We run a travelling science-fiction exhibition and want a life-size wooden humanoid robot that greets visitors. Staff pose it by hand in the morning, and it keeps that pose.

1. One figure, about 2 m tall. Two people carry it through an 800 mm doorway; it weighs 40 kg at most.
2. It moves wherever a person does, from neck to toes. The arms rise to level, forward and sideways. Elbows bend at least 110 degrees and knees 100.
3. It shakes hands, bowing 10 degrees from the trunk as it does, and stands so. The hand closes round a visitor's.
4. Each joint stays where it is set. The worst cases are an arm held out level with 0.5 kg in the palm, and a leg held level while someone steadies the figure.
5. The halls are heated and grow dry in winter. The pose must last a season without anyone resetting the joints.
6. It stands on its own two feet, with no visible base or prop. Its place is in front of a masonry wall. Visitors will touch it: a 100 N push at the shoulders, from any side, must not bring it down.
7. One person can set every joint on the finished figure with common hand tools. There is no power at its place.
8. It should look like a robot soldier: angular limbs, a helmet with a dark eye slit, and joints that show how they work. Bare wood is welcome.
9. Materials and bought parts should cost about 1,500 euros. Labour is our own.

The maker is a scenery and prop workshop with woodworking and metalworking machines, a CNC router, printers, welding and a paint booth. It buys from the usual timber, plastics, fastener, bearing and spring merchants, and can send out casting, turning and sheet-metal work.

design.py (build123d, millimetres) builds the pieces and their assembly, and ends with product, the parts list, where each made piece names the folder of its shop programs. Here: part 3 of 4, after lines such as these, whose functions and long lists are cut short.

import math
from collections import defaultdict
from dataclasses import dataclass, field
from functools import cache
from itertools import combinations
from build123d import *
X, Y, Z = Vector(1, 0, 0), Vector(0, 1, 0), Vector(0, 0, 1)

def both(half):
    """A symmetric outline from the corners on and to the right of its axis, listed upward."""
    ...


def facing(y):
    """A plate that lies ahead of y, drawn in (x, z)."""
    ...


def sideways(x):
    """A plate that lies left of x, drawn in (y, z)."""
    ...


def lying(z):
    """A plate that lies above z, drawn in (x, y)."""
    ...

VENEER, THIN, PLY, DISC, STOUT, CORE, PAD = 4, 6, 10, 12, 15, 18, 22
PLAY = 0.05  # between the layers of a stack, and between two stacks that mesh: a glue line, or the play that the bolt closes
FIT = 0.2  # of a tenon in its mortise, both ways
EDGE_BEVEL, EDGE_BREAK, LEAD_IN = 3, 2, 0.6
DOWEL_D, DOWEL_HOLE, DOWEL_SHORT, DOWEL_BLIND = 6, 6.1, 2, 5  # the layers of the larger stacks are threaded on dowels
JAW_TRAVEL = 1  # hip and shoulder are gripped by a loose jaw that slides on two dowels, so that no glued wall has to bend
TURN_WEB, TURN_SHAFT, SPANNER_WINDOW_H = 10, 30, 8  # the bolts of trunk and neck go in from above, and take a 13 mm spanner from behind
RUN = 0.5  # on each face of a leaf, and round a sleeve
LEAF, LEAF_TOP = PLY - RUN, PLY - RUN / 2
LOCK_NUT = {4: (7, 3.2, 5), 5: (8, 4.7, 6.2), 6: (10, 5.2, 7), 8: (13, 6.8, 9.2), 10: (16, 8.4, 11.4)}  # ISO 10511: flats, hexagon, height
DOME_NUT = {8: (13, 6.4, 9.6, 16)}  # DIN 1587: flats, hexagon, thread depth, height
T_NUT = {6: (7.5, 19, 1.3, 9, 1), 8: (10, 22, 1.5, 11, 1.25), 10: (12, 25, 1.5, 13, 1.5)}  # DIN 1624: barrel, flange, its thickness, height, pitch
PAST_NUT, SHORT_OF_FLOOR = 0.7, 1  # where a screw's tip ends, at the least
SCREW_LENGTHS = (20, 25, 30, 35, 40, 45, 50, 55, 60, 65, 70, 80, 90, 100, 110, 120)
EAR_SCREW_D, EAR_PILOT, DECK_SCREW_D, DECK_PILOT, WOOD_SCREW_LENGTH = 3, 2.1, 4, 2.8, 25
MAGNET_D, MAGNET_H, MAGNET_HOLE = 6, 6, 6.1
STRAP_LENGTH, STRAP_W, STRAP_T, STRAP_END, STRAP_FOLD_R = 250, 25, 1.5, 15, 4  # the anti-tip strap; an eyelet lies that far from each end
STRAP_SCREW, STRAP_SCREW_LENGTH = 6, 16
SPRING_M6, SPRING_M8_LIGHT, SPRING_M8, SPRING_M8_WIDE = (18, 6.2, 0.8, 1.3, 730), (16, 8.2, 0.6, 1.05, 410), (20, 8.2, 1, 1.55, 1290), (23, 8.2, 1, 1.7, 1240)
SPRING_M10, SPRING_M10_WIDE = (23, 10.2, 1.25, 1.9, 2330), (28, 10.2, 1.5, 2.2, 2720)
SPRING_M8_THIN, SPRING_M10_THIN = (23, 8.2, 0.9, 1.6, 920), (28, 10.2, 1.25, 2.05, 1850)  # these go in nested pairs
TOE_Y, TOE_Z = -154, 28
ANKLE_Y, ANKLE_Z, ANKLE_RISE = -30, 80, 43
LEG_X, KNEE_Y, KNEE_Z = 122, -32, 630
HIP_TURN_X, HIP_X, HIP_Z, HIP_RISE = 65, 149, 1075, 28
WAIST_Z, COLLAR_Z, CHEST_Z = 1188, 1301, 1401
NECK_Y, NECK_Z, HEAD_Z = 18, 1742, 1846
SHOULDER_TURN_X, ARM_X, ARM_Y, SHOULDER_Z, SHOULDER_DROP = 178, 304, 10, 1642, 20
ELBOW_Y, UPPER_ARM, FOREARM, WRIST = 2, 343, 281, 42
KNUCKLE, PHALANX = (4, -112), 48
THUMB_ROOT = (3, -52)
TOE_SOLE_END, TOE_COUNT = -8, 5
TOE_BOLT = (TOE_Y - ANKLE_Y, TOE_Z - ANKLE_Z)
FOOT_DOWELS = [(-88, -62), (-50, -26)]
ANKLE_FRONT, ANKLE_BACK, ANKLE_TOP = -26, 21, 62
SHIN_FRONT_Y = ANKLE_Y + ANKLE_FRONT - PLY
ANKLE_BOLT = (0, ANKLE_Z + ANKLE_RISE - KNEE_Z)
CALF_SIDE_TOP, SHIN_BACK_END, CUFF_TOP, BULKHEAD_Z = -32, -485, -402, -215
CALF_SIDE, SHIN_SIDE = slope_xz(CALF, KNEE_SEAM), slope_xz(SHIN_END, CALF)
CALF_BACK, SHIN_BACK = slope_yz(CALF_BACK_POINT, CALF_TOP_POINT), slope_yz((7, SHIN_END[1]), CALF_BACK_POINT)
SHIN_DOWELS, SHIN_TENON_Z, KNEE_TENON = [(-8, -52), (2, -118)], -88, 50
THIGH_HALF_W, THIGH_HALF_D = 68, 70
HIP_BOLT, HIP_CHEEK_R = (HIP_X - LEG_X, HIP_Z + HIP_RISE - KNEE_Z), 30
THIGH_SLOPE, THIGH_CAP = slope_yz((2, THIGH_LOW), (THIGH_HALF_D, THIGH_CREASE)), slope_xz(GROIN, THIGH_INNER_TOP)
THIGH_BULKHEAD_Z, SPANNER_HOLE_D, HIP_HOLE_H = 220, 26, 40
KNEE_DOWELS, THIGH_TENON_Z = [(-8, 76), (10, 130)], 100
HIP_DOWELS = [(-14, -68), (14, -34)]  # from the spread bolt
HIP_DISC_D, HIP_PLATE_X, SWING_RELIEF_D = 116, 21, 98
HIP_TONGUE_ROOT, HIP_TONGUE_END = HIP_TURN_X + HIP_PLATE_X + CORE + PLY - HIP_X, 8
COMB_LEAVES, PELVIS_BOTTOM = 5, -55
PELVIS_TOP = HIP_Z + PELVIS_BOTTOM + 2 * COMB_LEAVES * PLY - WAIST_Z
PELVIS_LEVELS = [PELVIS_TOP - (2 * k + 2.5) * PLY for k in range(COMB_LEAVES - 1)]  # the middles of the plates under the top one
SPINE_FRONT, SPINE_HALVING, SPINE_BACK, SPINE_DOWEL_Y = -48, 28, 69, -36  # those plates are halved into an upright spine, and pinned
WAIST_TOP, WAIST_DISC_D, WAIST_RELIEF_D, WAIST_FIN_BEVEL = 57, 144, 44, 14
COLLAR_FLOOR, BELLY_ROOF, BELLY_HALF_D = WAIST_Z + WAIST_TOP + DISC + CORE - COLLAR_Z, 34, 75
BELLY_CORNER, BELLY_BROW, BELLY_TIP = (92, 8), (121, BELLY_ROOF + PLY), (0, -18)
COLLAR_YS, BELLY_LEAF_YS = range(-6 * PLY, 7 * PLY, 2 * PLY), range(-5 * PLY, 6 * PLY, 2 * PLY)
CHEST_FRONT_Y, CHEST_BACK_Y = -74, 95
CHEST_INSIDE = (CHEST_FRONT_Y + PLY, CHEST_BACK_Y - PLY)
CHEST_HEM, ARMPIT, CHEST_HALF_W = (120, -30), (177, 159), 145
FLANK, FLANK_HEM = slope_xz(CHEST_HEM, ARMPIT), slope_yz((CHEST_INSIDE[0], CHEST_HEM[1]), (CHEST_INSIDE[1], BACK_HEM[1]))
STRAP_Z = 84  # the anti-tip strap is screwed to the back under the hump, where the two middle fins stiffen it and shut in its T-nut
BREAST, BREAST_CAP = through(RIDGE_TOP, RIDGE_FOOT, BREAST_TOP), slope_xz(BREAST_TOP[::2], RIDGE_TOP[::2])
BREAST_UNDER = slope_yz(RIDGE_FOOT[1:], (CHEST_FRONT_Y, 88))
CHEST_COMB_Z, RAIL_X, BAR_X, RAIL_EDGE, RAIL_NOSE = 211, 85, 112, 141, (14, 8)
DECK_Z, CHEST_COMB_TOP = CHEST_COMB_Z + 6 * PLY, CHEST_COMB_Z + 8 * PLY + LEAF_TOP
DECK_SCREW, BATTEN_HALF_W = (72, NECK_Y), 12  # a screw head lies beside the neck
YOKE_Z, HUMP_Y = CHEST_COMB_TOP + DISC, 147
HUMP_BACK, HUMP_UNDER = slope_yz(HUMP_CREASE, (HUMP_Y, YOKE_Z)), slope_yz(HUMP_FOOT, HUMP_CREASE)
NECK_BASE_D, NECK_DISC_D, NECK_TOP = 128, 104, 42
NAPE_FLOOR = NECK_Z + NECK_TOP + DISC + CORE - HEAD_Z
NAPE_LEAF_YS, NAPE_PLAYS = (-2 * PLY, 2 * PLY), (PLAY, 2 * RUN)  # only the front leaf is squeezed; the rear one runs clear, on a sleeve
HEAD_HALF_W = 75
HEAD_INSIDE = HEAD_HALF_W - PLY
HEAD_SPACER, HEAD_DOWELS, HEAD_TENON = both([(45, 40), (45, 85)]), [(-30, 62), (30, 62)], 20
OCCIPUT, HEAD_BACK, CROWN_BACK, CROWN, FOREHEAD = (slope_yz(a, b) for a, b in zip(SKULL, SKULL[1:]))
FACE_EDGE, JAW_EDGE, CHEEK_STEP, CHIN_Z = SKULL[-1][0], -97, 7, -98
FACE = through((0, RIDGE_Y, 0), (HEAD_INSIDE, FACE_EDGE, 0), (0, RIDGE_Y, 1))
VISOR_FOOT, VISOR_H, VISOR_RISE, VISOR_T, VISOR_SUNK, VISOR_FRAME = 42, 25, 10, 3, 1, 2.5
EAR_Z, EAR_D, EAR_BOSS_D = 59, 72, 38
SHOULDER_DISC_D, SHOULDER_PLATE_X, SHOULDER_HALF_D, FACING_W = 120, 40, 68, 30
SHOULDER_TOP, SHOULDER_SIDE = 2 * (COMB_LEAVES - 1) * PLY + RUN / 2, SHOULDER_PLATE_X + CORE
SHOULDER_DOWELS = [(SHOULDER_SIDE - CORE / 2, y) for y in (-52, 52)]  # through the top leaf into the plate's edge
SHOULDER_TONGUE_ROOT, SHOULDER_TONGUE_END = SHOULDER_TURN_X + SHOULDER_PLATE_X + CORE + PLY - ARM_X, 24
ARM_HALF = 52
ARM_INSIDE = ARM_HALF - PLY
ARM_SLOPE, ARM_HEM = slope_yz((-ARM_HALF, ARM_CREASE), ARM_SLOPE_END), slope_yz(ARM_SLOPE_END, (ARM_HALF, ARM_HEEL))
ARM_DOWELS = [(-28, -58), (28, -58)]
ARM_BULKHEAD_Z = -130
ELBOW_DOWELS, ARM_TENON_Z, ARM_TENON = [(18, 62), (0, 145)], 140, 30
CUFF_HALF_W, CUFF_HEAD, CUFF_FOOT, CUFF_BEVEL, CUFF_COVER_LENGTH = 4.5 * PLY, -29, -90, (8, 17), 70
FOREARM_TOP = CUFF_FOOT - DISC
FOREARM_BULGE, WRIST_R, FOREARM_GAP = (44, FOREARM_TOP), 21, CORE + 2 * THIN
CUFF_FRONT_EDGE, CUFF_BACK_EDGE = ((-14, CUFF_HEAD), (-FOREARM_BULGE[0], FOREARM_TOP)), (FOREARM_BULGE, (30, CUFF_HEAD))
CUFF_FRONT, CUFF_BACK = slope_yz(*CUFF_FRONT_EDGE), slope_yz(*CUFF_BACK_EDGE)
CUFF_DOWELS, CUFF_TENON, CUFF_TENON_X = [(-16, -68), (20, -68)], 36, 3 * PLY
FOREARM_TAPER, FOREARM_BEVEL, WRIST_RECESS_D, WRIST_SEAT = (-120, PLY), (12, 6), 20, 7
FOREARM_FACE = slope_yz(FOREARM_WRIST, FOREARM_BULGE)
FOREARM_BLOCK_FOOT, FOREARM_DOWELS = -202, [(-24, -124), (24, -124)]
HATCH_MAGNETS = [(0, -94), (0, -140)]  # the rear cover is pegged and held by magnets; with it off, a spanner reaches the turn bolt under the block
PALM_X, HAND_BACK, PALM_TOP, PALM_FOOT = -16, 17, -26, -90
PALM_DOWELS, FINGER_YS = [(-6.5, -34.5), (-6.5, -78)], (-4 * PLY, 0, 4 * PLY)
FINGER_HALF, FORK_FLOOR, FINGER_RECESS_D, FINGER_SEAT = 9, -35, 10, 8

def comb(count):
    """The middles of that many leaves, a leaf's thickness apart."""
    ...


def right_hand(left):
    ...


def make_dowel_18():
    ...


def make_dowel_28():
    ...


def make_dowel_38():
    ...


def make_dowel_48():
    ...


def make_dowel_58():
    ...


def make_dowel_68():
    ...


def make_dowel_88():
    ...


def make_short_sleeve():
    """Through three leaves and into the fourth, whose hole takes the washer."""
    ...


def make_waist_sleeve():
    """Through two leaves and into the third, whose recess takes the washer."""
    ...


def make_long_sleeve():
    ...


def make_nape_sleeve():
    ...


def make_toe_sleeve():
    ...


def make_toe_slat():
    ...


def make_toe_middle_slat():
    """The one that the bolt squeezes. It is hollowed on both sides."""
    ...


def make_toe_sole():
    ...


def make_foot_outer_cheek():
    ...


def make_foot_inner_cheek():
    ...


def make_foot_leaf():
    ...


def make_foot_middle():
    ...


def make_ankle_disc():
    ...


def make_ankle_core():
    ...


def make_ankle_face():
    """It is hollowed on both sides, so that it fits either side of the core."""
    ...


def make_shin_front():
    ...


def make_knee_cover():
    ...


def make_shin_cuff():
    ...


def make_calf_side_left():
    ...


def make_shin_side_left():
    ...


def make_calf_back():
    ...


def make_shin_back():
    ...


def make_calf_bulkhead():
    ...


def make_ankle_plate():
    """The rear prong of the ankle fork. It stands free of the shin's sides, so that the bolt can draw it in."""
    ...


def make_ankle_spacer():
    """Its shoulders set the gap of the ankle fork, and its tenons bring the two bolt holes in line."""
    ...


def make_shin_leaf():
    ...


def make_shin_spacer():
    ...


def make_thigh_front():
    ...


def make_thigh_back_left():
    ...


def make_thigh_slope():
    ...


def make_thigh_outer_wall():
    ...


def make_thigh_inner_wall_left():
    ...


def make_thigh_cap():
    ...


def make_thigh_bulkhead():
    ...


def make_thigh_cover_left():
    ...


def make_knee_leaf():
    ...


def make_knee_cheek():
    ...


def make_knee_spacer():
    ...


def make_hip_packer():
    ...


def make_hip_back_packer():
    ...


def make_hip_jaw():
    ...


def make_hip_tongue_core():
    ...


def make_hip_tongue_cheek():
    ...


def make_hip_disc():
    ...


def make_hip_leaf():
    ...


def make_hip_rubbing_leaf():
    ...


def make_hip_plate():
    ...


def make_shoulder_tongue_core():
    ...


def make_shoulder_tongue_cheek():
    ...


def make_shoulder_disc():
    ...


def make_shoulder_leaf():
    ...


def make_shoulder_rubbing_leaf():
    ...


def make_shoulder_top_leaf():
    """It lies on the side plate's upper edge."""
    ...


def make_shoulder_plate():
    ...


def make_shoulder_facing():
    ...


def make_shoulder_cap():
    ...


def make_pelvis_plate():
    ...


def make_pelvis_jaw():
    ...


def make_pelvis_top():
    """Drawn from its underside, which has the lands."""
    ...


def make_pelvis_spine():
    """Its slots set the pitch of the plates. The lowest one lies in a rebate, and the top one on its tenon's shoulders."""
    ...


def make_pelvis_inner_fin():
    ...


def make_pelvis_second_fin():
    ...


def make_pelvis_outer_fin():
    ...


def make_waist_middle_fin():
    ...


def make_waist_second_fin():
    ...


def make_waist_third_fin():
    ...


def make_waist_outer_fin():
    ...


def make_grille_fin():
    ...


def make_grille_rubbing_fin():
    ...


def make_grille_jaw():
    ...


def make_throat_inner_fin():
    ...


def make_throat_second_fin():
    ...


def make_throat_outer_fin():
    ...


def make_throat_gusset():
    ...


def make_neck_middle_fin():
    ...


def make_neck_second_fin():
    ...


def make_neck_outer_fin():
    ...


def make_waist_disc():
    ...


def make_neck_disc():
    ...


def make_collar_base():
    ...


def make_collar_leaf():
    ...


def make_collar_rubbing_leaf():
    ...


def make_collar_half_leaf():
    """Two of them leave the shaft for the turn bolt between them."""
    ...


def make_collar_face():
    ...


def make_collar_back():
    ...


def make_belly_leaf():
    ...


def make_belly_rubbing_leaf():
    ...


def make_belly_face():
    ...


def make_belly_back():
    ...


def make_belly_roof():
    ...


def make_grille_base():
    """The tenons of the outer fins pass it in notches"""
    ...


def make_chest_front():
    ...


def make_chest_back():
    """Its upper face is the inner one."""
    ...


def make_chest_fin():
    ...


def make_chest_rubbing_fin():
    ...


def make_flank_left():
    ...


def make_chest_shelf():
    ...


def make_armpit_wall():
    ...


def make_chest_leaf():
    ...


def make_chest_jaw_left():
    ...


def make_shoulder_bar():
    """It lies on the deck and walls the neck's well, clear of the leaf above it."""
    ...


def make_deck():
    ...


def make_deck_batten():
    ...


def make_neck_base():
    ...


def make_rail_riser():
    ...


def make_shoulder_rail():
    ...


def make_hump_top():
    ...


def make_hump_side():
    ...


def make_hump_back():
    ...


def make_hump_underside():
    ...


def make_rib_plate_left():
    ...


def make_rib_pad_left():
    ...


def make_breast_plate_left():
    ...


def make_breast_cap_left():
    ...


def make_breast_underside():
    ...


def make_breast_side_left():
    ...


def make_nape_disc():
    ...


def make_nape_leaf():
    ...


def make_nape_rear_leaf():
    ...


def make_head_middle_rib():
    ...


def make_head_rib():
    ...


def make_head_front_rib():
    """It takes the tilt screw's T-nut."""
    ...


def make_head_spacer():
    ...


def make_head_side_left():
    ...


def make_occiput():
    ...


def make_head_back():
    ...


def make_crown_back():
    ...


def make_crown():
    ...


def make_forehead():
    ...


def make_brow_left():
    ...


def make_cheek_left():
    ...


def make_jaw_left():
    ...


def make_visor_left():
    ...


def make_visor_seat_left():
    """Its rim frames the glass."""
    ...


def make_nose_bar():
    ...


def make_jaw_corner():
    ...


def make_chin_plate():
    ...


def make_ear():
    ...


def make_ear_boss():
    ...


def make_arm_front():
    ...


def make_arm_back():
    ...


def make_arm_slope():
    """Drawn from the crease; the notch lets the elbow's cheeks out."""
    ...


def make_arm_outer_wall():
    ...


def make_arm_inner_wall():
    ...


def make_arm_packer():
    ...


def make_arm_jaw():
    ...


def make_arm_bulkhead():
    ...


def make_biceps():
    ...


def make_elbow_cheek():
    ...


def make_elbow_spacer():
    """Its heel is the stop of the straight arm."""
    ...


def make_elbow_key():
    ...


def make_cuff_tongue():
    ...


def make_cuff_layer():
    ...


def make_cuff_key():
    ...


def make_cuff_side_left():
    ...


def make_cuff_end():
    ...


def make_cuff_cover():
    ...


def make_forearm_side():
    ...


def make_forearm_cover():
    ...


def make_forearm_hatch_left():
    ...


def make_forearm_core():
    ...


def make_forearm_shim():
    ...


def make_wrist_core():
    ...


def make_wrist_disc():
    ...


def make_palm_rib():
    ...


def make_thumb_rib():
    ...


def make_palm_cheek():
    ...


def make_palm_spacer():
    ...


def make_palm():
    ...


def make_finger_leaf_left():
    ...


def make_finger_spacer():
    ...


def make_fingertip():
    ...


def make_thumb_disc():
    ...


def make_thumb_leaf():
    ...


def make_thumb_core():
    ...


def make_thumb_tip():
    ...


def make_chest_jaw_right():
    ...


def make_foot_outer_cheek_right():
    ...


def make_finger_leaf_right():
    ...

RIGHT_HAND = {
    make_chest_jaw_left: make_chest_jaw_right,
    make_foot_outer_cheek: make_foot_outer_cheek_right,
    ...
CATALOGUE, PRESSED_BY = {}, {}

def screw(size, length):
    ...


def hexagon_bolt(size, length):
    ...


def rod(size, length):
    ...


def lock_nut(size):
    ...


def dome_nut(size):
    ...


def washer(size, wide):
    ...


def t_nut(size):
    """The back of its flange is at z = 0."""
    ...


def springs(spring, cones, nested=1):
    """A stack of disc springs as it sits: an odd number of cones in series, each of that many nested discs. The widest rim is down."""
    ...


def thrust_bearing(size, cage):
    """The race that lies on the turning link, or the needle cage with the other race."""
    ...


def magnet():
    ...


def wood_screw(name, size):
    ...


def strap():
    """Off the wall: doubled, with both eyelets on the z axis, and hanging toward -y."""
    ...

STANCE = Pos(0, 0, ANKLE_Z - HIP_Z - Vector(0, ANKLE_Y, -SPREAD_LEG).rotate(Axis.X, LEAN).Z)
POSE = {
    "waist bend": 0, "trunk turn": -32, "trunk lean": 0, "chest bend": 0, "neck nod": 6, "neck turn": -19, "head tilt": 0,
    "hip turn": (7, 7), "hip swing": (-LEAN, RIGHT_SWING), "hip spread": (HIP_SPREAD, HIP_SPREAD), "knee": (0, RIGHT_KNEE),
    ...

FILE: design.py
# Ranges in degrees from upright; each ends where wood meets wood, and a joint without one turns all round.
# Beside each: what must be moved out of its way first.
# The hip swing has no stop of its own; it is given as far as the bent leg clears the trunk
ARMS_OUT, FOOT_UP, HAND_UP = {"shoulder lift": 60}, {"knee": 90}, {"elbow": 90}
RANGES = {
    "waist bend": ((-31, 31), ARMS_OUT), "trunk turn": (None, {}), "trunk lean": ((-21, 21), ARMS_OUT), "chest bend": ((-20, 20), {}),
    "neck nod": ((-30, 21), {"neck turn": 0}), "neck turn": (None, {}), "head tilt": ((-16, 16), {"neck turn": 0, "neck nod": 0}),
    "hip turn": ((-38, 38), {}), "hip swing": ((-115, 133), ARMS_OUT | FOOT_UP | {"hip turn": 0, "trunk turn": 0}), "hip spread": ((-3, 101), {"shoulder lift": 90} | FOOT_UP),
    "knee": ((0, 112), ARMS_OUT | {"hip swing": 60}), "ankle roll": ((-22, 22), FOOT_UP | {"ankle pitch": 0}), "ankle pitch": ((-46, 29), FOOT_UP), "toes": ((-32, 36), FOOT_UP),
    "shoulder shift": ((-43, 43), {}), "shoulder swing": (None, {}), "shoulder lift": ((-4, 104), {}), "elbow": ((-1, 123), {}), "forearm turn": (None, {}),
    "wrist tilt": ((-71, 71), {}), "wrist bend": ((-100, 95), HAND_UP), "knuckle": ((-11, 109), {"fingertip": 45}), "fingertip": ((-16, 113), {"knuckle": 45}),
    "thumb root": (None, HAND_UP), "thumb tip": ((-16, 104), HAND_UP | {"thumb root": 90, "knuckle": 0, "fingertip": 0}),
}

OPEN, GRIP = {"knuckle": 5, "fingertip": 5, "thumb root": 60, "thumb tip": 0}, {"knuckle": 55, "fingertip": 45, "thumb root": 85, "thumb tip": 30}
LEG = ("hip turn", "hip swing", "hip spread", "knee", "ankle roll", "ankle pitch", "toes")
STANDING = {joint: POSE[joint][0] for joint in LEG}
KNEE_EASED, HEEL_UP, ON_TOES = (dict(zip(LEG, angles)) for angles in ((8, -4, 5, 7, 5, 9, 2), (14, 0, 6, 17, 6, 7, 10), (20, 9, 8, 30, 9, -3, 24)))
SHOW = [
    (1.0, {"trunk turn": 10, "neck turn": -10, "shoulder swing": -10} | OPEN, {"shoulder shift": 10, "shoulder swing": 15, "elbow": 65, "wrist bend": 0} | OPEN),
    (0.6, {"waist bend": 7, "chest bend": 5, "neck nod": 15, "shoulder swing": -25, "shoulder lift": 12}, {"shoulder swing": 25, "forearm turn": 10} | GRIP),
    (0.4, {}, {"elbow": 90, "wrist tilt": -18}),
    (0.4, {}, {"elbow": 55, "wrist tilt": 15}),
    (1.1, {"waist bend": 3, "chest bend": -2, "trunk turn": -10, "trunk lean": -6, "neck nod": -5, "neck turn": 25, "head tilt": 6,
           "shoulder shift": 35, "shoulder swing": 70, "shoulder lift": 35, "elbow": 100, "forearm turn": -70, "wrist bend": -20} | KNEE_EASED,
     {"shoulder swing": 0, "shoulder lift": 25, "elbow": 20, "forearm turn": 0, "wrist tilt": 0} | OPEN),
    (0.4, {"wrist tilt": 25} | HEEL_UP, {}),
    (0.5, {"wrist tilt": -25} | ON_TOES, {}),
    (0.5, {"wrist tilt": 25} | HEEL_UP, {}),
    (0.8, {"wrist tilt": 0, "shoulder swing": 20, "elbow": 40, "forearm turn": 0, "head tilt": 0} | GRIP | KNEE_EASED, {}),
    (0.4, STANDING | {"trunk lean": 0, "neck turn": 0}, {"shoulder lift": 8}),
]


# Putting it together

@dataclass
class Copy:
    name: str
    solid: Part  # where it sits in the upright figure


@dataclass
class Bench:
    """What is built aside as one group."""
    name: str
    steps: list = field(default_factory=list)
    copies: list = field(default_factory=list)

    def step(self, what, copies, way, travel):
        entry = {"put": [what]}
        if self.copies:
            entry.update({"from": [round(v, 6) for v in way], "travel": travel})
        self.steps.append(entry)
        self.copies += copies

    def together(self):
        """The last two steps are one: the parts of a bought unit."""
        last = self.steps.pop()
        self.steps[-1]["put"] += last["put"]

    def take(self, other, link, way):
        """Adds another group, which comes from that way in the link's frame."""
        GROUPS.append({"group": other.name, "steps": other.steps})
        self.step("@" + other.name, other.copies, link.posed(link.handed(way)), TRAVEL)


PLACES, LINKS, GROUPS, JOINS, MADE, UNGLUED = defaultdict(list), {}, [], [], {}, set()
TRAVEL = 150
TURNS = (Rot(0, 0, 0), Rot(0, 0, 180), Rot(0, 180, 0))


@cache
def made(make):
    solid = make()
    solid.label = make.__name__.removeprefix("make_").replace("_", " ").capitalize()
    MADE[solid.label] = make.__name__.removeprefix("make_")
    return solid


def thickness_of(make):
    """The nominal one, in whose middle a faced piece lies."""
    return round(2 * made(make).bounding_box().center().Z, 3)


def height_of(solid):
    return round(solid.bounding_box().size.Z, 4)


def landmarks(solid):
    """The middles of all faces but the lead-ins, which may lie on either side."""
    return [face.center(CenterOf.MASS) for face in solid.faces() if abs(face.bounding_box().size.Z - LEAD_IN) > 0.01]


@cache
def mirror_twin(make):
    """The piece that stands for this one's mirror image, and how it lies: the same piece turned over, unless it is handed."""
    for left, right in RIGHT_HAND.items():
        if make in (left, right):
            return (right if make is left else left), Location()
    solid, image = made(make), right_hand(made(make))
    marks, wanted = landmarks(solid), landmarks(image)
    for turn in TURNS:
        place = Pos(image.bounding_box().center()) * turn * Pos(-solid.bounding_box().center())
        if all(any(((place * Pos(m)).position - w).length < 2 * LEAD_IN for w in wanted) for m in marks):
            return make, place
    raise ValueError(f"{solid.label} is handed")


def reflected(place):
    """Where the mirror image in the piece's own x lies, when the link is mirrored in x."""
    plane, flip = Plane(place), lambda v: Vector(-v.X, v.Y, v.Z)
    return Plane(flip(plane.origin), x_dir=-flip(plane.x_dir), z_dir=flip(plane.z_dir)).location


class Link:
    """A rigid link, hinged to its parent. side is 1 for the left and -1 for the right one of a pair."""

    def __init__(self, name, origin, parent=None, joint=None, axis=None, at=None, side=0, number=""):
        self.side, self.origin, self.parent = side or (parent.side if parent else 0), Vector(origin), parent
        prefix = {0: "", 1: "left ", -1: "right "}[self.side]
        self.name, self.copies, self.bench = prefix + name + number, [], Bench(prefix + name + number)
        self.pose = STANCE
        if parent:
            self.kind, self.joint = joint, prefix + joint + number
            self.at, self.axis = self.handed(at or origin), self.handed(axis) * (self.side or 1)
            self.angle = POSE[joint][self.side < 0] if self.side else POSE[joint]
            self.pose = parent.pose * turn_about(self.at, self.axis, self.angle)
        LINKS[self.name] = self

    def handed(self, vector):
        x, y, z = vector
        return Vector(-x if self.side < 0 else x, y, z)

    def posed(self, direction):
        return (self.pose * Pos(direction)).position - self.pose.position

    def fit(self, solid, place, way, bench=None, travel=TRAVEL):
        """A copy at a place in the upright figure."""
        PLACES[solid.label].append(self.pose * place)
        copy = Copy(f"{solid.label}-{len(PLACES[solid.label])}", place * solid)
        self.copies.append(copy)
        (bench or self.bench).step(copy.name, [copy], self.posed(way), travel)
        return copy

    def glue(self, make, place, way=None, bench=None, other_side=False):
        """A wooden piece at a place in the link. It comes from its own upper side, or from way."""
        place = place.location if isinstance(place, Plane) else place
        way = Vector(way or Plane(place).z_dir)
        if other_side != (self.side < 0):
            make, turn = mirror_twin(make)
            place, way = reflected(place) * turn, Vector(-way.X, way.Y, way.Z)
        return self.fit(made(make), Pos(self.handed(self.origin)) * place, way, bench)

    def glue_pair(self, make, place, way=None, bench=None):
        return [self.glue(make, place, way, bench, other_side) for other_side in (False, True)]

    def stack(self, plane, layers, dowel=None, dowels=(), bench=None):
        """Layers glued face to face, half of them on each side of the plane. A layer is a piece, or a piece and its place in the plane.

        The dowels go into the first layer, and the others are threaded on them.
        """
        layers = [with_place(layer) for layer in layers]
        level, copies, pins = -sum(thickness_of(make) for make, _ in layers) / 2, [], []
        for make, shift in layers:
            thickness = thickness_of(make)
            copies.append(self.glue(make, plane.location * Pos(0, 0, level + thickness / 2) * shift * Pos(0, 0, -thickness / 2), plane.z_dir, bench))
            pins = pins or self.dowels(dowel, plane.location, dowels, bench)
            level += thickness
        dowelled(pins, copies)
        return copies

    def fins(self, bolt, makes, way, bench=None):
        """An upright comb about a cross bolt at (y, z), from the right to the left. Each fin comes from way into its mortises."""
        return [self.glue(make, Pos(x, *bolt) * Plane.YZ.location * turn * Pos(0, 0, -PLY / 2), way, bench)
                for x, (make, turn) in zip(comb(len(makes)), map(with_place, makes))]

    def dowels(self, make, middle, places, bench=None):
        """With their middles in the plane of that place."""
        return [self.glue(make, middle * Pos(*at, -thickness_of(make) / 2), bench=bench) for at in places]

    def hardware(self, solid, at, way, bench, travel=25, comes_from=None):
        """A bought part at a point of the link, with its +z toward way; it usually comes from there."""
        place = Plane(self.handed(self.origin + at), z_dir=self.handed(way)).location
        return self.fit(solid, place, self.handed(comes_from or way), bench, travel)

    def press_t_nut(self, size, at, way, seat, bench=None):
        JOINS.append([self.hardware(t_nut(size), at, way, bench).name, seat.name, "press"])

    def pile(self, parts, at, way, bench, slid_from=None):
        """Sleeves, washers and springs, one on another from a point of the link. Gives their height."""
        height = 0
        for part in filter(None, parts):
            self.hardware(part, at + way * height, way, bench, TRAVEL if slid_from else max(25, math.ceil(height_of(part)) + 5), slid_from)
            height += height_of(part)
        return height

    def pivot(self, size, at, way, grip, bench, head=lock_nut, wide=True, pack=None, both_ends=False, nut_from=None, sleeves=(None, None)):
        """A pivot through a grip that is centred on at, set by a lock nut on a pack of springs. Its head is toward way: a screw's own,
        or a nut on a threaded rod that is sawn to length. A dome nut is fixed on its rod with thread-locking compound.

        In a comb the grip is the rubbing leaves, with a sleeve toward the head, the nut or both; the thread runs on so far
        that the springs can be let off altogether with the nylon rings still on it.
        Where there is no room behind the lock nut, it is slid in from the side and held while the bolt is driven.
        """
        ring, at, in_nut = washer(size, wide), Vector(at), LOCK_NUT[size][2] + PAST_NUT
        spare = PRESSED_BY[pack.label] * (1 + both_ends) if any(sleeves) else 0
        head_sleeve, nut_sleeve = (make and made(make) for make in sleeves)
        to_head = grip / 2 + self.pile([head_sleeve, ring, both_ends and pack], at + way * grip / 2, way, bench)
        to_nut = grip / 2 + self.pile([nut_sleeve, ring, pack], at - way * grip / 2, -way, bench, nut_from)
        if nut_from:
            self.hardware(lock_nut(size), at - way * to_nut, -way, bench, TRAVEL, nut_from)
        if head is screw:
            length = next(n for n in SCREW_LENGTHS if n >= to_head + to_nut + in_nut + spare)
            self.hardware(screw(size, length), at + way * to_head, way, bench, length + 5)
        else:
            in_head = in_nut if head is lock_nut else DOME_NUT[size][2] - SHORT_OF_FLOOR
            length = math.ceil(in_head + to_head + to_nut + in_nut + spare)
            self.hardware(rod(size, length), at + way * (to_head + in_head + both_ends * spare / 2), way, bench, length + 5)
            self.hardware(head(size), at + way * to_head, way, bench)
        if not nut_from:
            self.hardware(lock_nut(size), at - way * to_nut, -way, bench, 25)

    def swivel(self, size, seat, way, grip, pack, bench):
        """This link turns on a bolt that runs from a seat in it, through that grip, into its parent's T-nut.

        A needle bearing under the springs drags with a tenth of what the thread holds, so the bolt stays with its T-nut, and needs no lock.
        """
        seat, shift = Vector(seat), self.origin - self.parent.origin
        height = self.pile([washer(size, True), thrust_bearing(size, False)], seat, way, bench)
        height += self.parent.pile([thrust_bearing(size, True)], seat + shift + way * height, way, bench)
        bench.together()
        height += self.parent.pile([pack], seat + shift + way * height, way, bench)
        length = max(n for n in SCREW_LENGTHS if n <= grip + height - SHORT_OF_FLOOR)
        self.parent.hardware(hexagon_bolt(size, length), seat + shift + way * height, way, bench, length + 5)


def dowelled(pins, layers):
    JOINS.extend([pin.name, layer.name, "glue"] for pin in pins for layer in layers)


def turn_about(at, axis, angle):
    return Pos(at) * Location((0, 0, 0), tuple(axis), angle) * Pos(-at)


def alternate(leaves, spacers):
    return [layer for pair in zip(leaves, spacers) for layer in pair] + [leaves[-1]]


def outward(pieces, middle=False):
    """A symmetric row from its pieces, listed from the middle outward."""
    return pieces[:0 if middle else None:-1] + pieces


def turned_over(make):
    return make, Rot(0, 180, 0)


def with_place(piece):
    return piece if isinstance(piece, tuple) else (piece, Location())


def facing_in(pieces, middle=()):
    """A symmetric comb from its fins, listed from the middle outward, with all their lands toward the middle."""
    return [*pieces[::-1], *middle, *map(turned_over, pieces)]


def rubbing(leaves):
    """The grip of that many leaves."""
    return leaves * PLY - RUN


def build_tongue(link, core, cheek, swing_disc, root, drop):
    layers = link.stack(Plane.XZ, [cheek, core, cheek])
    return layers[-1], link.glue(swing_disc, Pos(root - PLY, 0, -drop) * Plane.YZ.location, -X)


def build_comb(link, leaves, side_plate, plate_x, lowest, size):
    seat = link.glue(side_plate, Plane((plate_x + CORE, 0, 0), x_dir=-Y, z_dir=-X))
    link.press_t_nut(size, (plate_x, 0, 0), -X, seat)
    return [link.glue(make, lying(lowest + 2 * k * PLY), -X) for k, make in enumerate(leaves)], seat


def build_cheek(link, wall, bolt, half_depth, way, layers, dowel, dowels, bench=None):
    """One side of a limb's fork, from its wall inward: the layers are threaded on dowels that stand in the wall.

    way is 1 for the back, whose last layer is the loose jaw, and -1 for the front.
    """
    at = lambda depth: Pos(bolt) * facing(way * (half_depth - PLY - depth)).location
    pins = [link.glue(dowel, at(thickness_of(dowel) / 2 + 1 - DOWEL_BLIND) * Pos(*p, -thickness_of(dowel) / 2), -Y * way, bench) for p in dowels]
    copies = [link.glue(make, at((k + 1) * CORE - thickness_of(make) / 2) * Pos(0, 0, -thickness_of(make) / 2), -Y * way, bench) for k, make in enumerate(layers)]
    dowelled(pins, [wall, *copies[:-1 if way > 0 else None]])
    return copies[-1]


def build_leg(pelvis, side, figure):
    hip = Link("hip", (HIP_TURN_X, 0, HIP_Z), pelvis, "hip turn", Z, side=side)
    tongue = Link("hip tongue", (HIP_X, 0, HIP_Z + HIP_RISE), hip, "hip swing", -X, (HIP_X + HIP_TONGUE_ROOT - PLY, 0, HIP_Z))
    thigh = Link("thigh", (LEG_X, 0, KNEE_Z), tongue, "hip spread", -Y, tongue.origin)
    shin = Link("shin", thigh.origin, thigh, "knee", X, (LEG_X, KNEE_Y, KNEE_Z))
    ankle = Link("ankle", (LEG_X, ANKLE_Y, ANKLE_Z), shin, "ankle roll", Y, (LEG_X, ANKLE_Y, ANKLE_Z + ANKLE_RISE))
    foot = Link("foot", ankle.origin, ankle, "ankle pitch", -X)
    toes = Link("toes", (LEG_X, TOE_Y, TOE_Z), foot, "toes", -X)

    heel = outward([make_foot_middle, make_foot_leaf, make_foot_inner_cheek], True)
    layers = foot.stack(Plane.YZ, [turned_over(make_foot_outer_cheek_right), *heel, make_foot_outer_cheek], make_dowel_58, FOOT_DOWELS)
    foot.glue_pair(make_ankle_disc, sideways(2.5 * PLY))
    block = ankle.stack(Plane.YZ, [make_ankle_face, make_ankle_core, make_ankle_face])
    foot.grip = layers[1], block[0]

    shin.stack(Plane.YZ.shift_origin((0, KNEE_Y, 0)), [make_shin_leaf, make_shin_spacer, make_shin_leaf], make_dowel_28, SHIN_DOWELS)
    shin_leaf, shin_front = shin.copies[0], shin.glue(make_shin_front, facing(SHIN_FRONT_Y + PLY))
    shin.glue(make_calf_bulkhead, lying(BULKHEAD_Z), Y)
    shin.glue_pair(make_calf_side_left, CALF_SIDE)
    shin.glue_pair(make_shin_side_left, SHIN_SIDE)
    shin.glue(make_ankle_spacer, Pos(0, ANKLE_Y) * sideways(-PLY / 2).location, Y)
    shin.glue(make_ankle_plate, facing(ANKLE_Y + ANKLE_BACK + PLY), Y)
    shin.glue(make_calf_back, CALF_BACK)
    shin.glue(make_shin_back, SHIN_BACK)
    shin.glue(make_knee_cover, facing(SHIN_FRONT_Y))
    shin.glue(make_shin_cuff, facing(SHIN_FRONT_Y))
    ankle.grip = shin_front, block[1]

    knee = thigh.stack(Plane.YZ.shift_origin((0, KNEE_Y, 0)), outward([make_knee_leaf, make_knee_spacer, make_knee_leaf, make_knee_cheek], True), make_dowel_68, KNEE_DOWELS)
    hip_bolt = Vector(HIP_BOLT[0], 0, HIP_BOLT[1])
    front = thigh.glue(make_thigh_front, facing(PLY - THIGH_HALF_D))
    packer = build_cheek(thigh, front, hip_bolt, THIGH_HALF_D, -1, [make_hip_packer] * 2, make_dowel_38, HIP_DOWELS)
    thigh.glue(make_thigh_outer_wall, sideways(THIGH_HALF_W))
    thigh.glue(make_thigh_inner_wall_left, sideways(PLY - THIGH_HALF_W), -X)
    thigh.glue(make_thigh_bulkhead, lying(THIGH_BULKHEAD_Z), Y)
    thigh.glue(make_thigh_cap, THIGH_CAP, Y)
    thigh.glue(make_thigh_slope, THIGH_SLOPE)
    rear = Bench(thigh.name + " back")
    back = thigh.glue(make_thigh_back_left, facing(THIGH_HALF_D), bench=rear)
    build_cheek(thigh, back, hip_bolt, THIGH_HALF_D, 1, [make_hip_back_packer, make_hip_jaw], make_dowel_38, HIP_DOWELS, rear)
    thigh.bench.take(rear, thigh, Y)
    thigh.glue(make_thigh_cover_left, facing(-THIGH_HALF_D))
    cheek, swing_disc = build_tongue(tongue, make_hip_tongue_core, make_hip_tongue_cheek, make_hip_disc, HIP_TONGUE_ROOT, HIP_RISE)
    leaves, side_plate = build_comb(hip, [make_hip_leaf] * (COMB_LEAVES - 1) + [make_hip_rubbing_leaf], make_hip_plate, HIP_PLATE_X, PELVIS_BOTTOM, 10)
    shin.grip, thigh.grip, tongue.grip, hip.grip = (knee[1], shin_leaf), (packer, cheek), (side_plate, swing_disc), (pelvis.jaw, leaves[-1])

    leg = Bench(thigh.name.replace("thigh", "leg"))
    mesh(leg, foot, Z)
    slats = [toes.glue(make_toe_slat if x else make_toe_middle_slat, sideways(x - PLY / 2), -Y, leg) for x in sorted(comb(TOE_COUNT), key=abs)]
    toes.grip = layers[2], slats[0]
    foot.pivot(6, (0, *TOE_BOLT), X, 3 * PLY - PLAY, leg, screw, pack=springs(SPRING_M6, 3, 2), both_ends=True, sleeves=[make_toe_sleeve] * 2)
    toes.glue(make_toe_sole, lying(-TOE_Z), -Z, leg)
    mesh(leg, ankle, Z)
    foot.pivot(10, (0, 0, 0), X, 5 * PLY, leg, pack=springs(SPRING_M10_THIN, 3, 2), both_ends=True)
    mesh(leg, shin, Z)
    fork = (SHIN_FRONT_Y - THIN, ANKLE_Y + ANKLE_BACK + PLY)
    shin.pivot(8, (0, sum(fork) / 2, ANKLE_BOLT[1]), -Y, fork[1] - fork[0], leg, pack=springs(SPRING_M8_WIDE, 3, 2))
    mesh(leg, thigh, Z)
    thigh.pivot(10, (0, KNEE_Y, 0), X, 5 * PLY, leg, pack=springs(SPRING_M10_WIDE, 5), both_ends=True)
    swing = Bench(hip.name + " and tongue")
    mesh(swing, hip, X)
    mesh(swing, tongue, X)
    tongue.swivel(10, (HIP_TONGUE_END, 0, -HIP_RISE), X, HIP_TONGUE_END - HIP_TONGUE_ROOT + PLY + CORE, springs(SPRING_M10, 3), swing)
    figure.take(swing, hip, X)
    pelvis.pivot(8, (side * HIP_TURN_X, 0, PELVIS_TOP - 1.5 * PLY), Z, rubbing(3), figure, wide=False, pack=springs(SPRING_M8_LIGHT, 5, 2), sleeves=(None, make_long_sleeve))
    figure.take(leg, tongue, X)
    sunk = PLY + CORE + JAW_TRAVEL
    thigh.pivot(10, hip_bolt - Y * sunk / 2, -Y, 2 * THIGH_HALF_D - sunk, figure, pack=springs(SPRING_M10_THIN, 5, 2))


def mesh(bench, link, way):
    bench.take(link.bench, link, way)


def build_hand(block):
    hand = Link("hand", block.origin - Z * WRIST, block, "wrist bend", Y)
    ribs = [make_palm_rib, make_palm_cheek, make_palm_rib, make_palm_cheek, make_thumb_rib]
    layers = hand.stack(Plane.XZ, alternate(ribs, [make_palm_spacer] * 4), make_dowel_88, PALM_DOWELS)
    hand.palm = hand.glue(make_palm, Plane((PALM_X, 0, 0), x_dir=-Y, z_dir=-X))
    whole = Bench(hand.name + " with fingers")
    mesh(whole, hand, Z)
    knuckle = Vector(KNUCKLE[0], 0, KNUCKLE[1])

    for k, y in enumerate(FINGER_YS):
        finger = Link("finger", hand.origin + knuckle + Y * y, hand, "knuckle", Y, number=f" {k + 1}")
        tip = Link("fingertip", finger.origin - Z * PHALANX, finger, "fingertip", Y, number=f" {k + 1}")
        fork = finger.stack(Plane.XZ, [turned_over(make_finger_leaf_right), make_finger_spacer, make_finger_leaf_left])
        finger.grip, tip.grip = (layers[-1 - 4 * k], fork[0]), (fork[0], tip.glue(make_fingertip, facing(PLY / 2), -Z, finger.bench))
        finger.pivot(4, (0, 0, -PHALANX), -Y, PLY + 2 * FINGER_SEAT, finger.bench, screw, wide=False)
        mesh(whole, finger, -Z)
    hand.pivot(5, knuckle, -Y, 11 * PLY, whole, screw, wide=False)

    root = hand.origin + Vector(THUMB_ROOT[0], -4.5 * PLY - CORE - FINGER_HALF, THUMB_ROOT[1])
    thumb = Link("thumb", root, hand, "thumb root", Y)
    tip = Link("thumb tip", root - Z * PHALANX, thumb, "thumb tip", X)
    fork = thumb.stack(Plane.YZ, [turned_over(make_thumb_leaf), make_thumb_core, make_thumb_leaf])
    thumb.grip = layers[-1], thumb.glue(make_thumb_disc, facing(FINGER_HALF + CORE), Y)
    tip.grip = fork[0], tip.glue(make_thumb_tip, Plane((PLY / 2, 0, 0), x_dir=-Y, z_dir=-X), -Z, thumb.bench)
    thumb.pivot(4, (0, 0, -PHALANX), X, PLY + 2 * FINGER_SEAT, thumb.bench, screw, wide=False)
    mesh(whole, thumb, -Y)
    hand.pivot(4, root - hand.origin + Y * (CORE + PLY) / 2, -Y, 2 * FINGER_HALF + CORE + PLY, whole, screw, wide=False, nut_from=X)

    discs = block.stack(Plane.XZ, [(make_wrist_disc, Pos(0, -WRIST)), make_wrist_core, (make_wrist_disc, Pos(0, -WRIST))])
    hand.grip = discs[0], layers[2]
    mesh(whole, block, Z)
    hand.pivot(6, (0, 0, 0), -Y, 5 * PLY, whole, pack=springs(SPRING_M6, 3))
    return whole, discs[1]


def build_hatch(forearm, core, bench):
    """Its magnets stand out by half their height, as pegs in the holes of the core's own."""
    lid, out = Bench(forearm.name + " hatch"), FOREARM_FACE.z_dir
    hatch = forearm.glue(make_forearm_hatch_left, FOREARM_FACE, bench=lid)
    UNGLUED.add(hatch.name)
    for at in HATCH_MAGNETS:
        meeting = FOREARM_FACE.from_local_coords((*at, -MAGNET_H / 2))
        keeper = forearm.hardware(magnet(), meeting - out * MAGNET_H, out, bench)
        peg = forearm.hardware(magnet(), meeting, out, lid, comes_from=-out)
        JOINS.extend([[keeper.name, core.name, "glue"], [peg.name, hatch.name, "glue"], [peg.name, keeper.name, "magnet"]])
    bench.take(lid, forearm, out)

def build_arm(chest, side):
    shoulder = Link("shoulder", (SHOULDER_TURN_X, ARM_Y, SHOULDER_Z - SHOULDER_DROP), chest, "shoulder shift", Z, side=side)
    tongue = Link("shoulder tongue", (ARM_X, ARM_Y, SHOULDER_Z), shoulder, "shoulder swing", -X, shoulder.origin + X * SHOULDER_SIDE)
    arm = Link("upper arm", tongue.origin, tongue, "shoulder lift", -Y)
    elbow = Vector(0, ELBOW_Y, -UPPER_ARM)
    cuff = Link("cuff", arm.origin + elbow, arm, "elbow", -X)
    forearm = Link("forearm", cuff.origin, cuff, "forearm turn", Z, cuff.origin + Z * FOREARM_TOP)
    block = Link("wrist", cuff.origin - Z * FOREARM, forearm, "wrist tilt", -X)

    leaves, side_plate = build_comb(shoulder, [make_shoulder_rubbing_leaf] + [make_shoulder_leaf] * (COMB_LEAVES - 2), make_shoulder_plate, SHOULDER_PLATE_X, 0, 8)
    pins = shoulder.dowels(make_dowel_28, Pos(0, 0, SHOULDER_TOP - PLY / 2), SHOULDER_DOWELS)
    dowelled(pins, [side_plate, shoulder.glue(make_shoulder_top_leaf, lying(SHOULDER_TOP - RUN / 2))])
    shoulder.glue(make_shoulder_cap, Pos(SHOULDER_SIDE - FACING_W / 2, 0, SHOULDER_TOP + LEAF))
    for turn in (0, 180):
        shoulder.glue(make_shoulder_facing, Pos(SHOULDER_SIDE - FACING_W / 2, 0, 0) * Rot(0, 0, turn) * facing(-SHOULDER_HALF_D).location)
    cheek, swing_disc = build_tongue(tongue, make_shoulder_tongue_core, make_shoulder_tongue_cheek, make_shoulder_disc, SHOULDER_TONGUE_ROOT, SHOULDER_DROP)
    shoulder.grip, tongue.grip = (chest.jaws[side < 0], leaves[0]), (side_plate, swing_disc)

    fork = arm.stack(Plane.YZ.shift_origin(elbow), outward([make_elbow_key, make_elbow_spacer, make_elbow_cheek], True), make_dowel_58, ELBOW_DOWELS)
    front = arm.glue(make_arm_front, facing(-ARM_INSIDE))
    packer = build_cheek(arm, front, Vector(), ARM_HALF, -1, [make_arm_packer], make_dowel_18, ARM_DOWELS)
    rear = Bench(arm.name + " back")
    back = arm.glue(make_arm_back, facing(ARM_HALF), bench=rear)
    build_cheek(arm, back, Vector(), ARM_HALF, 1, [make_arm_jaw], make_dowel_18, ARM_DOWELS, rear)
    arm.bench.take(rear, arm, Y)
    arm.glue(make_arm_bulkhead, lying(ARM_BULKHEAD_Z), X)
    arm.glue(make_arm_outer_wall, sideways(ARM_HALF))
    arm.glue(make_arm_inner_wall, sideways(-ARM_INSIDE), -X)
    arm.glue(make_arm_slope, ARM_SLOPE)
    arm.glue(make_biceps, facing(-ARM_HALF))
    arm.grip = packer, cheek

    layers = cuff.stack(Plane.YZ, outward([make_cuff_tongue, make_cuff_tongue, make_cuff_layer, make_cuff_key], True), make_dowel_68, CUFF_DOWELS)
    cuff.glue_pair(make_cuff_side_left, sideways(3.5 * PLY))
    end_bench = Bench(cuff.name + " end")
    end = cuff.glue(make_cuff_end, lying(FOREARM_TOP), bench=end_bench)
    cuff.press_t_nut(8, (0, 0, CUFF_FOOT), Z, end, end_bench)
    cuff.bench.take(end_bench, cuff, -Z)
    cuff.glue(make_cuff_cover, CUFF_FRONT.shift_origin((0, *CUFF_FRONT_EDGE[1])).location * Rot(0, 0, 180))
    cuff.glue(make_cuff_cover, CUFF_BACK)
    cuff.grip = fork[0], layers[2]

    core = forearm.stack(Plane.YZ, [make_forearm_shim, make_forearm_core, make_forearm_shim], make_dowel_48, FOREARM_DOWELS)
    pins = [copy for copy in forearm.copies if copy not in core]
    sides = forearm.glue_pair(make_forearm_side, sideways(FOREARM_GAP / 2))
    dowelled(pins, sides)
    forearm.glue(make_forearm_cover, Rot(0, 0, 180) * FOREARM_FACE.location * Pos(0, 0, THIN) * Rot(0, 180, 0), -Y)
    hand, wrist_core = build_hand(block)
    forearm.grip, block.grip = (end, core[1]), (sides[0], wrist_core)

    whole = Bench(arm.name.replace("upper ", ""))
    mesh(whole, cuff, Z)
    mesh(whole, forearm, -Z)
    forearm.swivel(8, (0, 0, FOREARM_BLOCK_FOOT), -Z, CUFF_FOOT - FOREARM_BLOCK_FOOT, springs(SPRING_M8, 3), whole)
    build_hatch(forearm, core[1], whole)
    whole.take(hand, forearm, -Z)
    forearm.pivot(6, (0, 0, -FOREARM), X, FOREARM_GAP + 2 * WRIST_SEAT, whole, screw, pack=springs(SPRING_M6, 3))
    mesh(whole, arm, Z)
    arm.pivot(8, elbow, X, 3 * PLY + 2 * STOUT, whole, pack=springs(SPRING_M8, 3))
    swing = Bench(shoulder.name + " and tongue")
    mesh(swing, shoulder, X)
    mesh(swing, tongue, X)
    grip = SHOULDER_TONGUE_END - SHOULDER_TONGUE_ROOT + PLY + CORE
    tongue.swivel(8, (SHOULDER_TONGUE_END, 0, -SHOULDER_DROP), X, grip, springs(SPRING_M8, 5), swing)
    whole.take(swing, tongue, -X)
    sunk = PLY + JAW_TRAVEL
    arm.pivot(8, -Y * sunk / 2, -Y, 2 * ARM_HALF - sunk, whole, dome_nut, pack=springs(SPRING_M8_WIDE, 5, 2))
    return whole


def build_turn_disc(link, make, top):
    seat = link.glue(make, Plane((0, 0, top + DISC), x_dir=X, z_dir=-Z))
    link.press_t_nut(8, (0, 0, top), -Z, seat)
    return seat


def build_head(chest):
    neck = Link("neck", (0, NECK_Y, NECK_Z), chest, "neck nod", X)
    nape = Link("nape", (0, NECK_Y, HEAD_Z), neck, "neck turn", Z, (0, NECK_Y, HEAD_Z + NAPE_FLOOR - CORE))
    head = Link("head", nape.origin, nape, "head tilt", Y)

    neck_disc = build_turn_disc(neck, make_neck_disc, NECK_TOP)
    fins = neck.fins((0, 0), facing_in([make_neck_second_fin, make_neck_outer_fin], [make_neck_middle_fin]), -Z)
    whole = neck.bench
    neck.grip = chest.throat, fins[2]
    nape.grip = neck_disc, nape.glue(make_nape_disc, lying(NAPE_FLOOR - CORE), bench=whole)
    leaves = [nape.glue(make, facing(y + PLY / 2), Z, whole) for make, y in zip((make_nape_leaf, make_nape_rear_leaf), NAPE_LEAF_YS)]
    nape.swivel(8, (0, 0, NAPE_FLOOR - CORE + TURN_WEB), Z, TURN_WEB + DISC, springs(SPRING_M8_LIGHT, 5), whole)
    ribs = head.stack(Plane.XZ, [make_head_rib, make_head_spacer, *[make_head_middle_rib] * 3, make_head_spacer, make_head_front_rib], make_dowel_68, HEAD_DOWELS)
    half_grip = len(ribs) * PLY / 2
    head.press_t_nut(6, -Y * (half_grip + T_NUT[6][2]), -Y, ribs[-1])
    head.grip = leaves[0], ribs[-1]
    mesh(whole, head, Z)
    seat = (3 * PLY - PLAY) / 2
    to_head = seat + head.pile([made(make_nape_sleeve), washer(6, True), springs(SPRING_M6, 3)], Y * seat, Y, whole)
    length = next(n for n in SCREW_LENGTHS if n >= to_head + half_grip + T_NUT[6][2])
    head.hardware(screw(6, length), Y * to_head, Y, whole, length + 5)

    head.bench = whole
    head.glue_pair(make_head_side_left, sideways(HEAD_INSIDE))
    for make, face in ((make_occiput, OCCIPUT), (make_head_back, HEAD_BACK), (make_crown_back, CROWN_BACK), (make_crown, CROWN)):
        head.glue(make, face)
    for make in (make_brow_left, make_cheek_left, make_jaw_left):
        head.glue_pair(make, FACE, -Y)
    head.glue(make_forehead, FOREHEAD)
    head.glue(make_nose_bar, sideways(-VENEER / 2), -Y)
    head.glue_pair(make_visor_seat_left, FACE.offset(-VISOR_SUNK), -Y)
    head.glue_pair(make_visor_left, FACE.offset(-VISOR_SUNK))
    head.glue_pair(make_jaw_corner, sideways(HEAD_INSIDE))
    head.glue(make_chin_plate, lying(CHIN_Z + THIN), -Z)
    for make, x in ((make_ear, HEAD_HALF_W), (make_ear_boss, HEAD_HALF_W + THIN)):
        head.glue_pair(make, Pos(0, 0, EAR_Z) * sideways(x).location)
    for way in (X, -X):
        head.hardware(wood_screw("Ear screw", EAR_SCREW_D), way * (HEAD_HALF_W + THIN + PLY) + Z * EAR_Z, way, whole, WOOD_SCREW_LENGTH + 5)
    return whole


def build_chest(belly):
    chest = Link("chest", (0, 0, CHEST_Z), belly, "chest bend", X)
    back = chest.glue(make_chest_back, facing(CHEST_BACK_Y), Y)
    chest.press_t_nut(STRAP_SCREW, (0, CHEST_INSIDE[1], STRAP_Z), -Y, back)
    fins = chest.fins((0, 0), outward([make_chest_rubbing_fin, make_chest_fin, make_chest_fin]), -Y)
    chest.grip = belly.grille, fins[2]
    chest.jaws = chest.glue_pair(make_chest_jaw_left, lying(CHEST_COMB_Z), -Y)
    chest.glue_pair(make_chest_jaw_right, Pos(0, 0, CHEST_COMB_Z + 3 * PLY) * Rot(0, 180, 0), -Y)
    for z in (DECK_Z - 2 * PLY, DECK_Z + 2 * PLY):
        chest.glue_pair(make_chest_leaf, lying(z), -Y)

    yoke, neck_bolt = Bench("yoke"), (NECK_Y, NECK_Z - CHEST_Z)
    chest.glue(make_deck, lying(DECK_Z), bench=yoke)
    chest.glue_pair(make_deck_batten, Pos(DECK_SCREW[0], 0, DECK_Z + RUN / 2 - PAD), -Z, yoke)
    for at in both([DECK_SCREW]):
        chest.hardware(wood_screw("Deck screw", DECK_SCREW_D), Vector(*at, DECK_Z + LEAF_TOP), Z, yoke, WOOD_SCREW_LENGTH + 5)
    chest.glue_pair(make_shoulder_bar, lying(DECK_Z + LEAF_TOP), bench=yoke)
    chest.glue(make_neck_base, Pos(0, NECK_Y, DECK_Z + LEAF_TOP), bench=yoke)
    chest.throat = chest.fins(neck_bolt, facing_in([make_throat_inner_fin, make_throat_second_fin, make_throat_outer_fin]), Z, yoke)[2]
    chest.glue_pair(make_throat_gusset, Pos(0, *neck_bolt) * sideways(4.5 * PLY + LEAF_TOP).location, bench=yoke)
    chest.bench.take(yoke, chest, -Y)
    chest.glue(make_chest_shelf, lying(ARMPIT[1]), -Y)
    chest.glue_pair(make_armpit_wall, sideways(CHEST_HALF_W - PLY), -Y)
    chest.glue(make_chest_front, facing(CHEST_INSIDE[0]))
    chest.glue_pair(make_flank_left, FLANK)
    chest.glue_pair(make_rail_riser, lying(CHEST_COMB_TOP))
    chest.glue_pair(make_shoulder_rail, lying(YOKE_Z))
    chest.glue_pair(make_hump_side, sideways(CHEST_HALF_W), Y)
    chest.glue(make_hump_underside, HUMP_UNDER)
    chest.glue(make_hump_back, HUMP_BACK)
    chest.glue(make_hump_top, lying(YOKE_Z))
    chest.glue_pair(make_breast_side_left, sideways(CHEST_HALF_W), -Y)
    chest.glue_pair(make_breast_plate_left, BREAST, -Y)
    chest.glue(make_breast_underside, BREAST_UNDER, -Y - Z)
    chest.glue_pair(make_breast_cap_left, BREAST_CAP, Z)
    chest.glue_pair(make_rib_plate_left, facing(CHEST_FRONT_Y), -Z)
    chest.glue_pair(make_rib_pad_left, facing(CHEST_FRONT_Y - THIN))
    return chest


def build_strap(chest, bench):
    """Both of its ends lie under one screw until the outer one goes to the wall."""
    at = Vector(0, CHEST_BACK_Y, STRAP_Z)
    chest.fit(strap(), Plane(chest.origin + at, x_dir=-X, z_dir=Y).location, Y, bench)
    to_head = 2 * STRAP_T + chest.pile([washer(STRAP_SCREW, True)], at + Y * 2 * STRAP_T, Y, bench)
    chest.hardware(screw(STRAP_SCREW, STRAP_SCREW_LENGTH), at + Y * to_head, Y, bench)


def build_figure():
    """From the pelvis: first the legs, then upward."""
    figure = Bench("figure")
    pelvis = Link("pelvis", (0, 0, WAIST_Z))
    spine = pelvis.glue(make_pelvis_spine, sideways(-PAD / 2))
    plates = [pelvis.glue(make_pelvis_plate if k else make_pelvis_jaw, lying(z - PLY / 2), -Y) for k, z in enumerate(PELVIS_LEVELS)]
    pelvis.jaw = plates[0]
    middle = Pos(0, 0, sum(PELVIS_LEVELS) / len(PELVIS_LEVELS))
    dowelled(pelvis.dowels(make_dowel_68, middle, [(0, SPINE_DOWEL_Y)]), [spine, *plates])
    pelvis.glue(make_pelvis_top, Pos(0, 0, PELVIS_TOP) * Rot(0, 180, 0), Z)
    lower = pelvis.fins((0, 0), facing_in([make_pelvis_inner_fin, make_pelvis_second_fin, make_pelvis_outer_fin]), Z)
    mesh(figure, pelvis, Z)
    for side in (1, -1):
        build_leg(pelvis, side, figure)

    waist = Link("waist", pelvis.origin, pelvis, "waist bend", X)
    waist_disc = build_turn_disc(waist, make_waist_disc, WAIST_TOP)
    inner = facing_in([make_waist_second_fin, make_waist_third_fin], [make_waist_middle_fin])
    upper = waist.fins((0, 0), [turned_over(make_waist_outer_fin), *inner, make_waist_outer_fin], -Z)
    waist.grip = lower[2], upper[3]
    mesh(figure, waist, Z)
    pelvis.pivot(8, (0, 0, 0), X, rubbing(7), figure, pack=springs(SPRING_M8_WIDE, 3), both_ends=True, sleeves=[make_waist_sleeve] * 2)

    collar = Link("collar", (0, 0, COLLAR_Z), waist, "trunk turn", Z, (0, 0, COLLAR_Z + COLLAR_FLOOR - CORE))
    collar.grip = waist_disc, collar.glue(make_collar_base, lying(COLLAR_FLOOR - CORE))
    collar_face = collar.glue(make_collar_face, facing(COLLAR_YS[0] + PLY / 2), Z)
    for y in COLLAR_YS[1:3]:
        collar.glue(make_collar_rubbing_leaf, facing(y + PLY / 2), Z)
    for y in COLLAR_YS[3:-1]:
        if y:
            collar.glue(make_collar_leaf, facing(y + PLY / 2), Z)
        else:
            collar.glue_pair(make_collar_half_leaf, facing(PLY / 2), Z)
    collar.glue(make_collar_back, facing(COLLAR_YS[-1] + PLY / 2), Z)
    mesh(figure, collar, Z)
    collar.swivel(8, (0, 0, COLLAR_FLOOR - CORE + TURN_WEB), Z, TURN_WEB + DISC, springs(SPRING_M8, 3), figure)

    belly = Link("belly", collar.origin, collar, "trunk lean", Y)
    belly.glue(make_belly_roof, lying(BELLY_ROOF))
    for y in BELLY_LEAF_YS:
        belly.glue(make_belly_rubbing_leaf if y in BELLY_LEAF_YS[:3] else make_belly_leaf, facing(y + PLY / 2), -Z)
    belly.grip = collar_face, belly.glue(make_belly_face, facing(PLY - BELLY_HALF_D))
    belly.glue(make_belly_back, facing(BELLY_HALF_D), Y)
    belly.glue(make_grille_base, lying(BELLY_BROW[1]))
    grille = [make_grille_fin, make_grille_rubbing_fin, make_grille_rubbing_fin, make_grille_jaw, make_grille_fin]
    belly.grille = belly.fins((0, CHEST_Z - COLLAR_Z), grille, Z)[1]
    mesh(figure, belly, Z)
    belly.pivot(8, Y * COLLAR_YS[1], -Y, rubbing(7), figure, dome_nut, pack=springs(SPRING_M8_THIN, 5, 2), sleeves=(None, make_long_sleeve))

    chest = build_chest(belly)
    mesh(figure, chest, Z)
    belly.pivot(8, chest.origin - belly.origin, X, rubbing(5), figure, pack=springs(SPRING_M8_THIN, 3, 2), both_ends=True, sleeves=[make_short_sleeve] * 2)
    for side in (1, -1):
        figure.take(build_arm(chest, side), chest, X * side)
        chest.pivot(8, (side * SHOULDER_TURN_X, ARM_Y, CHEST_COMB_Z + 1.5 * PLY), Z, rubbing(3), figure, pack=springs(SPRING_M8_THIN, 3, 2), nut_from=-Y, sleeves=(make_long_sleeve, None))
    figure.take(build_head(chest), chest, Z)
    chest.pivot(8, (0, NECK_Y, NECK_Z - CHEST_Z), X, rubbing(3), figure, wide=False, pack=springs(SPRING_M8_LIGHT, 3, 2), both_ends=True, sleeves=[make_short_sleeve] * 2)
    build_strap(chest, figure)
    return GROUPS + figure.steps


def of_beech(name):
    return "dowel" in name.lower() or "sleeve" in name.lower()


def glue_lines(link):
    """Within a link, all flat faces that meet are glued, and each tenon in its mortise: wood with PVA, the visors with epoxy."""
    flats = {c.name: [(f, f.normal_at(), f.center(), f.bounding_box()) for f in c.solid.faces().filter_by(GeomType.PLANE)]
             for c in link.copies if c.name.rpartition("-")[0] in MADE and not of_beech(c.name) and c.name not in UNGLUED}

    def meet(a, b):
        (face, normal, centre, box), (other, other_normal, other_centre, other_box) = a, b
        gap, widest = normal.dot(other_centre - centre), FIT / 2 + 0.01
        if normal.dot(other_normal) > -0.99999 or abs(gap) > widest or max(*(box.min - other_box.max), *(other_box.min - box.max)) > widest:
            return False
        shared = (Pos(normal * gap) * face).intersect(other)
        return shared is not None and sum(f.area for f in shared.faces()) > 60

    return [[a, b, "glue"] for a, b in combinations(flats, 2) if any(meet(p, q) for p in flats[a] for q in flats[b])]


def hinge(link):
    limits, after = RANGES[link.kind]
    joint = {"name": link.joint, "type": "hinge", "on": link.parent.name, "moves": link.name,
             "at": list((link.pose * Pos(link.at)).position), "axis": list(link.posed(link.axis)), "holds_by": [copy.name for copy in link.grip]}
    if limits:
        joint["range"] = [limit - link.angle for limit in limits]
    if after:
        joint["after"] = move(after, link.side)
    return joint


def move(angles, side=0):
    """From degrees off upright to degrees off the pose, for all joints of each kind, on one side or on both."""
    return {link.joint: angles[link.kind] - link.angle for link in LINKS.values() if link.parent and link.kind in angles and link.side * side >= 0}


def copies(piece):
    solid = made(piece) if callable(piece) else piece
    return [place * solid for place in PLACES[solid.label]]


if __name__ == "__main__":
    order = build_figure()
    assembly = Compound(children=[
        *copies(make_dowel_18),  # Dowel 18
        *copies(make_dowel_28),  # Dowel 28
        *copies(make_dowel_38),  # Dowel 38
        *copies(make_dowel_48),  # Dowel 48
        *copies(make_dowel_58),  # Dowel 58
        *copies(make_dowel_68),  # Dowel 68
        *copies(make_dowel_88),  # Dowel 88
        *copies(make_short_sleeve),  # Short sleeve
        *copies(make_waist_sleeve),  # Waist sleeve
        *copies(make_long_sleeve),  # Long sleeve
        *copies(make_nape_sleeve),  # Nape sleeve
        *copies(make_toe_sleeve),  # Toe sleeve
        *copies(make_toe_slat),  # Toe slat
        *copies(make_toe_middle_slat),  # Toe middle slat
        *copies(make_toe_sole),  # Toe sole
        *copies(make_foot_outer_cheek),  # Foot outer cheek
        *copies(make_foot_inner_cheek),  # Foot inner cheek
        *copies(make_foot_leaf),  # Foot leaf
        *copies(make_foot_middle),  # Foot middle
        *copies(make_ankle_disc),  # Ankle disc
        *copies(make_ankle_core),  # Ankle core
        *copies(make_ankle_face),  # Ankle face
        *copies(make_shin_front),  # Shin front
        *copies(make_knee_cover),  # Knee cover
        *copies(make_shin_cuff),  # Shin cuff
        *copies(make_calf_side_left),  # Calf side left
        *copies(make_shin_side_left),  # Shin side left
        *copies(make_calf_back),  # Calf back
        *copies(make_shin_back),  # Shin back
        *copies(make_calf_bulkhead),  # Calf bulkhead
        *copies(make_ankle_plate),  # Ankle plate
        *copies(make_ankle_spacer),  # Ankle spacer
        *copies(make_shin_leaf),  # Shin leaf
        *copies(make_shin_spacer),  # Shin spacer
        *copies(make_thigh_front),  # Thigh front
        *copies(make_thigh_back_left),  # Thigh back left
        *copies(make_thigh_slope),  # Thigh slope
        *copies(make_thigh_outer_wall),  # Thigh outer wall
        *copies(make_thigh_inner_wall_left),  # Thigh inner wall left
        *copies(make_thigh_cap),  # Thigh cap
        *copies(make_thigh_bulkhead),  # Thigh bulkhead
        *copies(make_thigh_cover_left),  # Thigh cover left
        *copies(make_knee_leaf),  # Knee leaf
        *copies(make_knee_cheek),  # Knee cheek
        *copies(make_knee_spacer),  # Knee spacer
        *copies(make_hip_packer),  # Hip packer
        *copies(make_hip_back_packer),  # Hip back packer
        *copies(make_hip_jaw),  # Hip jaw
        *copies(make_hip_tongue_core),  # Hip tongue core
        *copies(make_hip_tongue_cheek),  # Hip tongue cheek
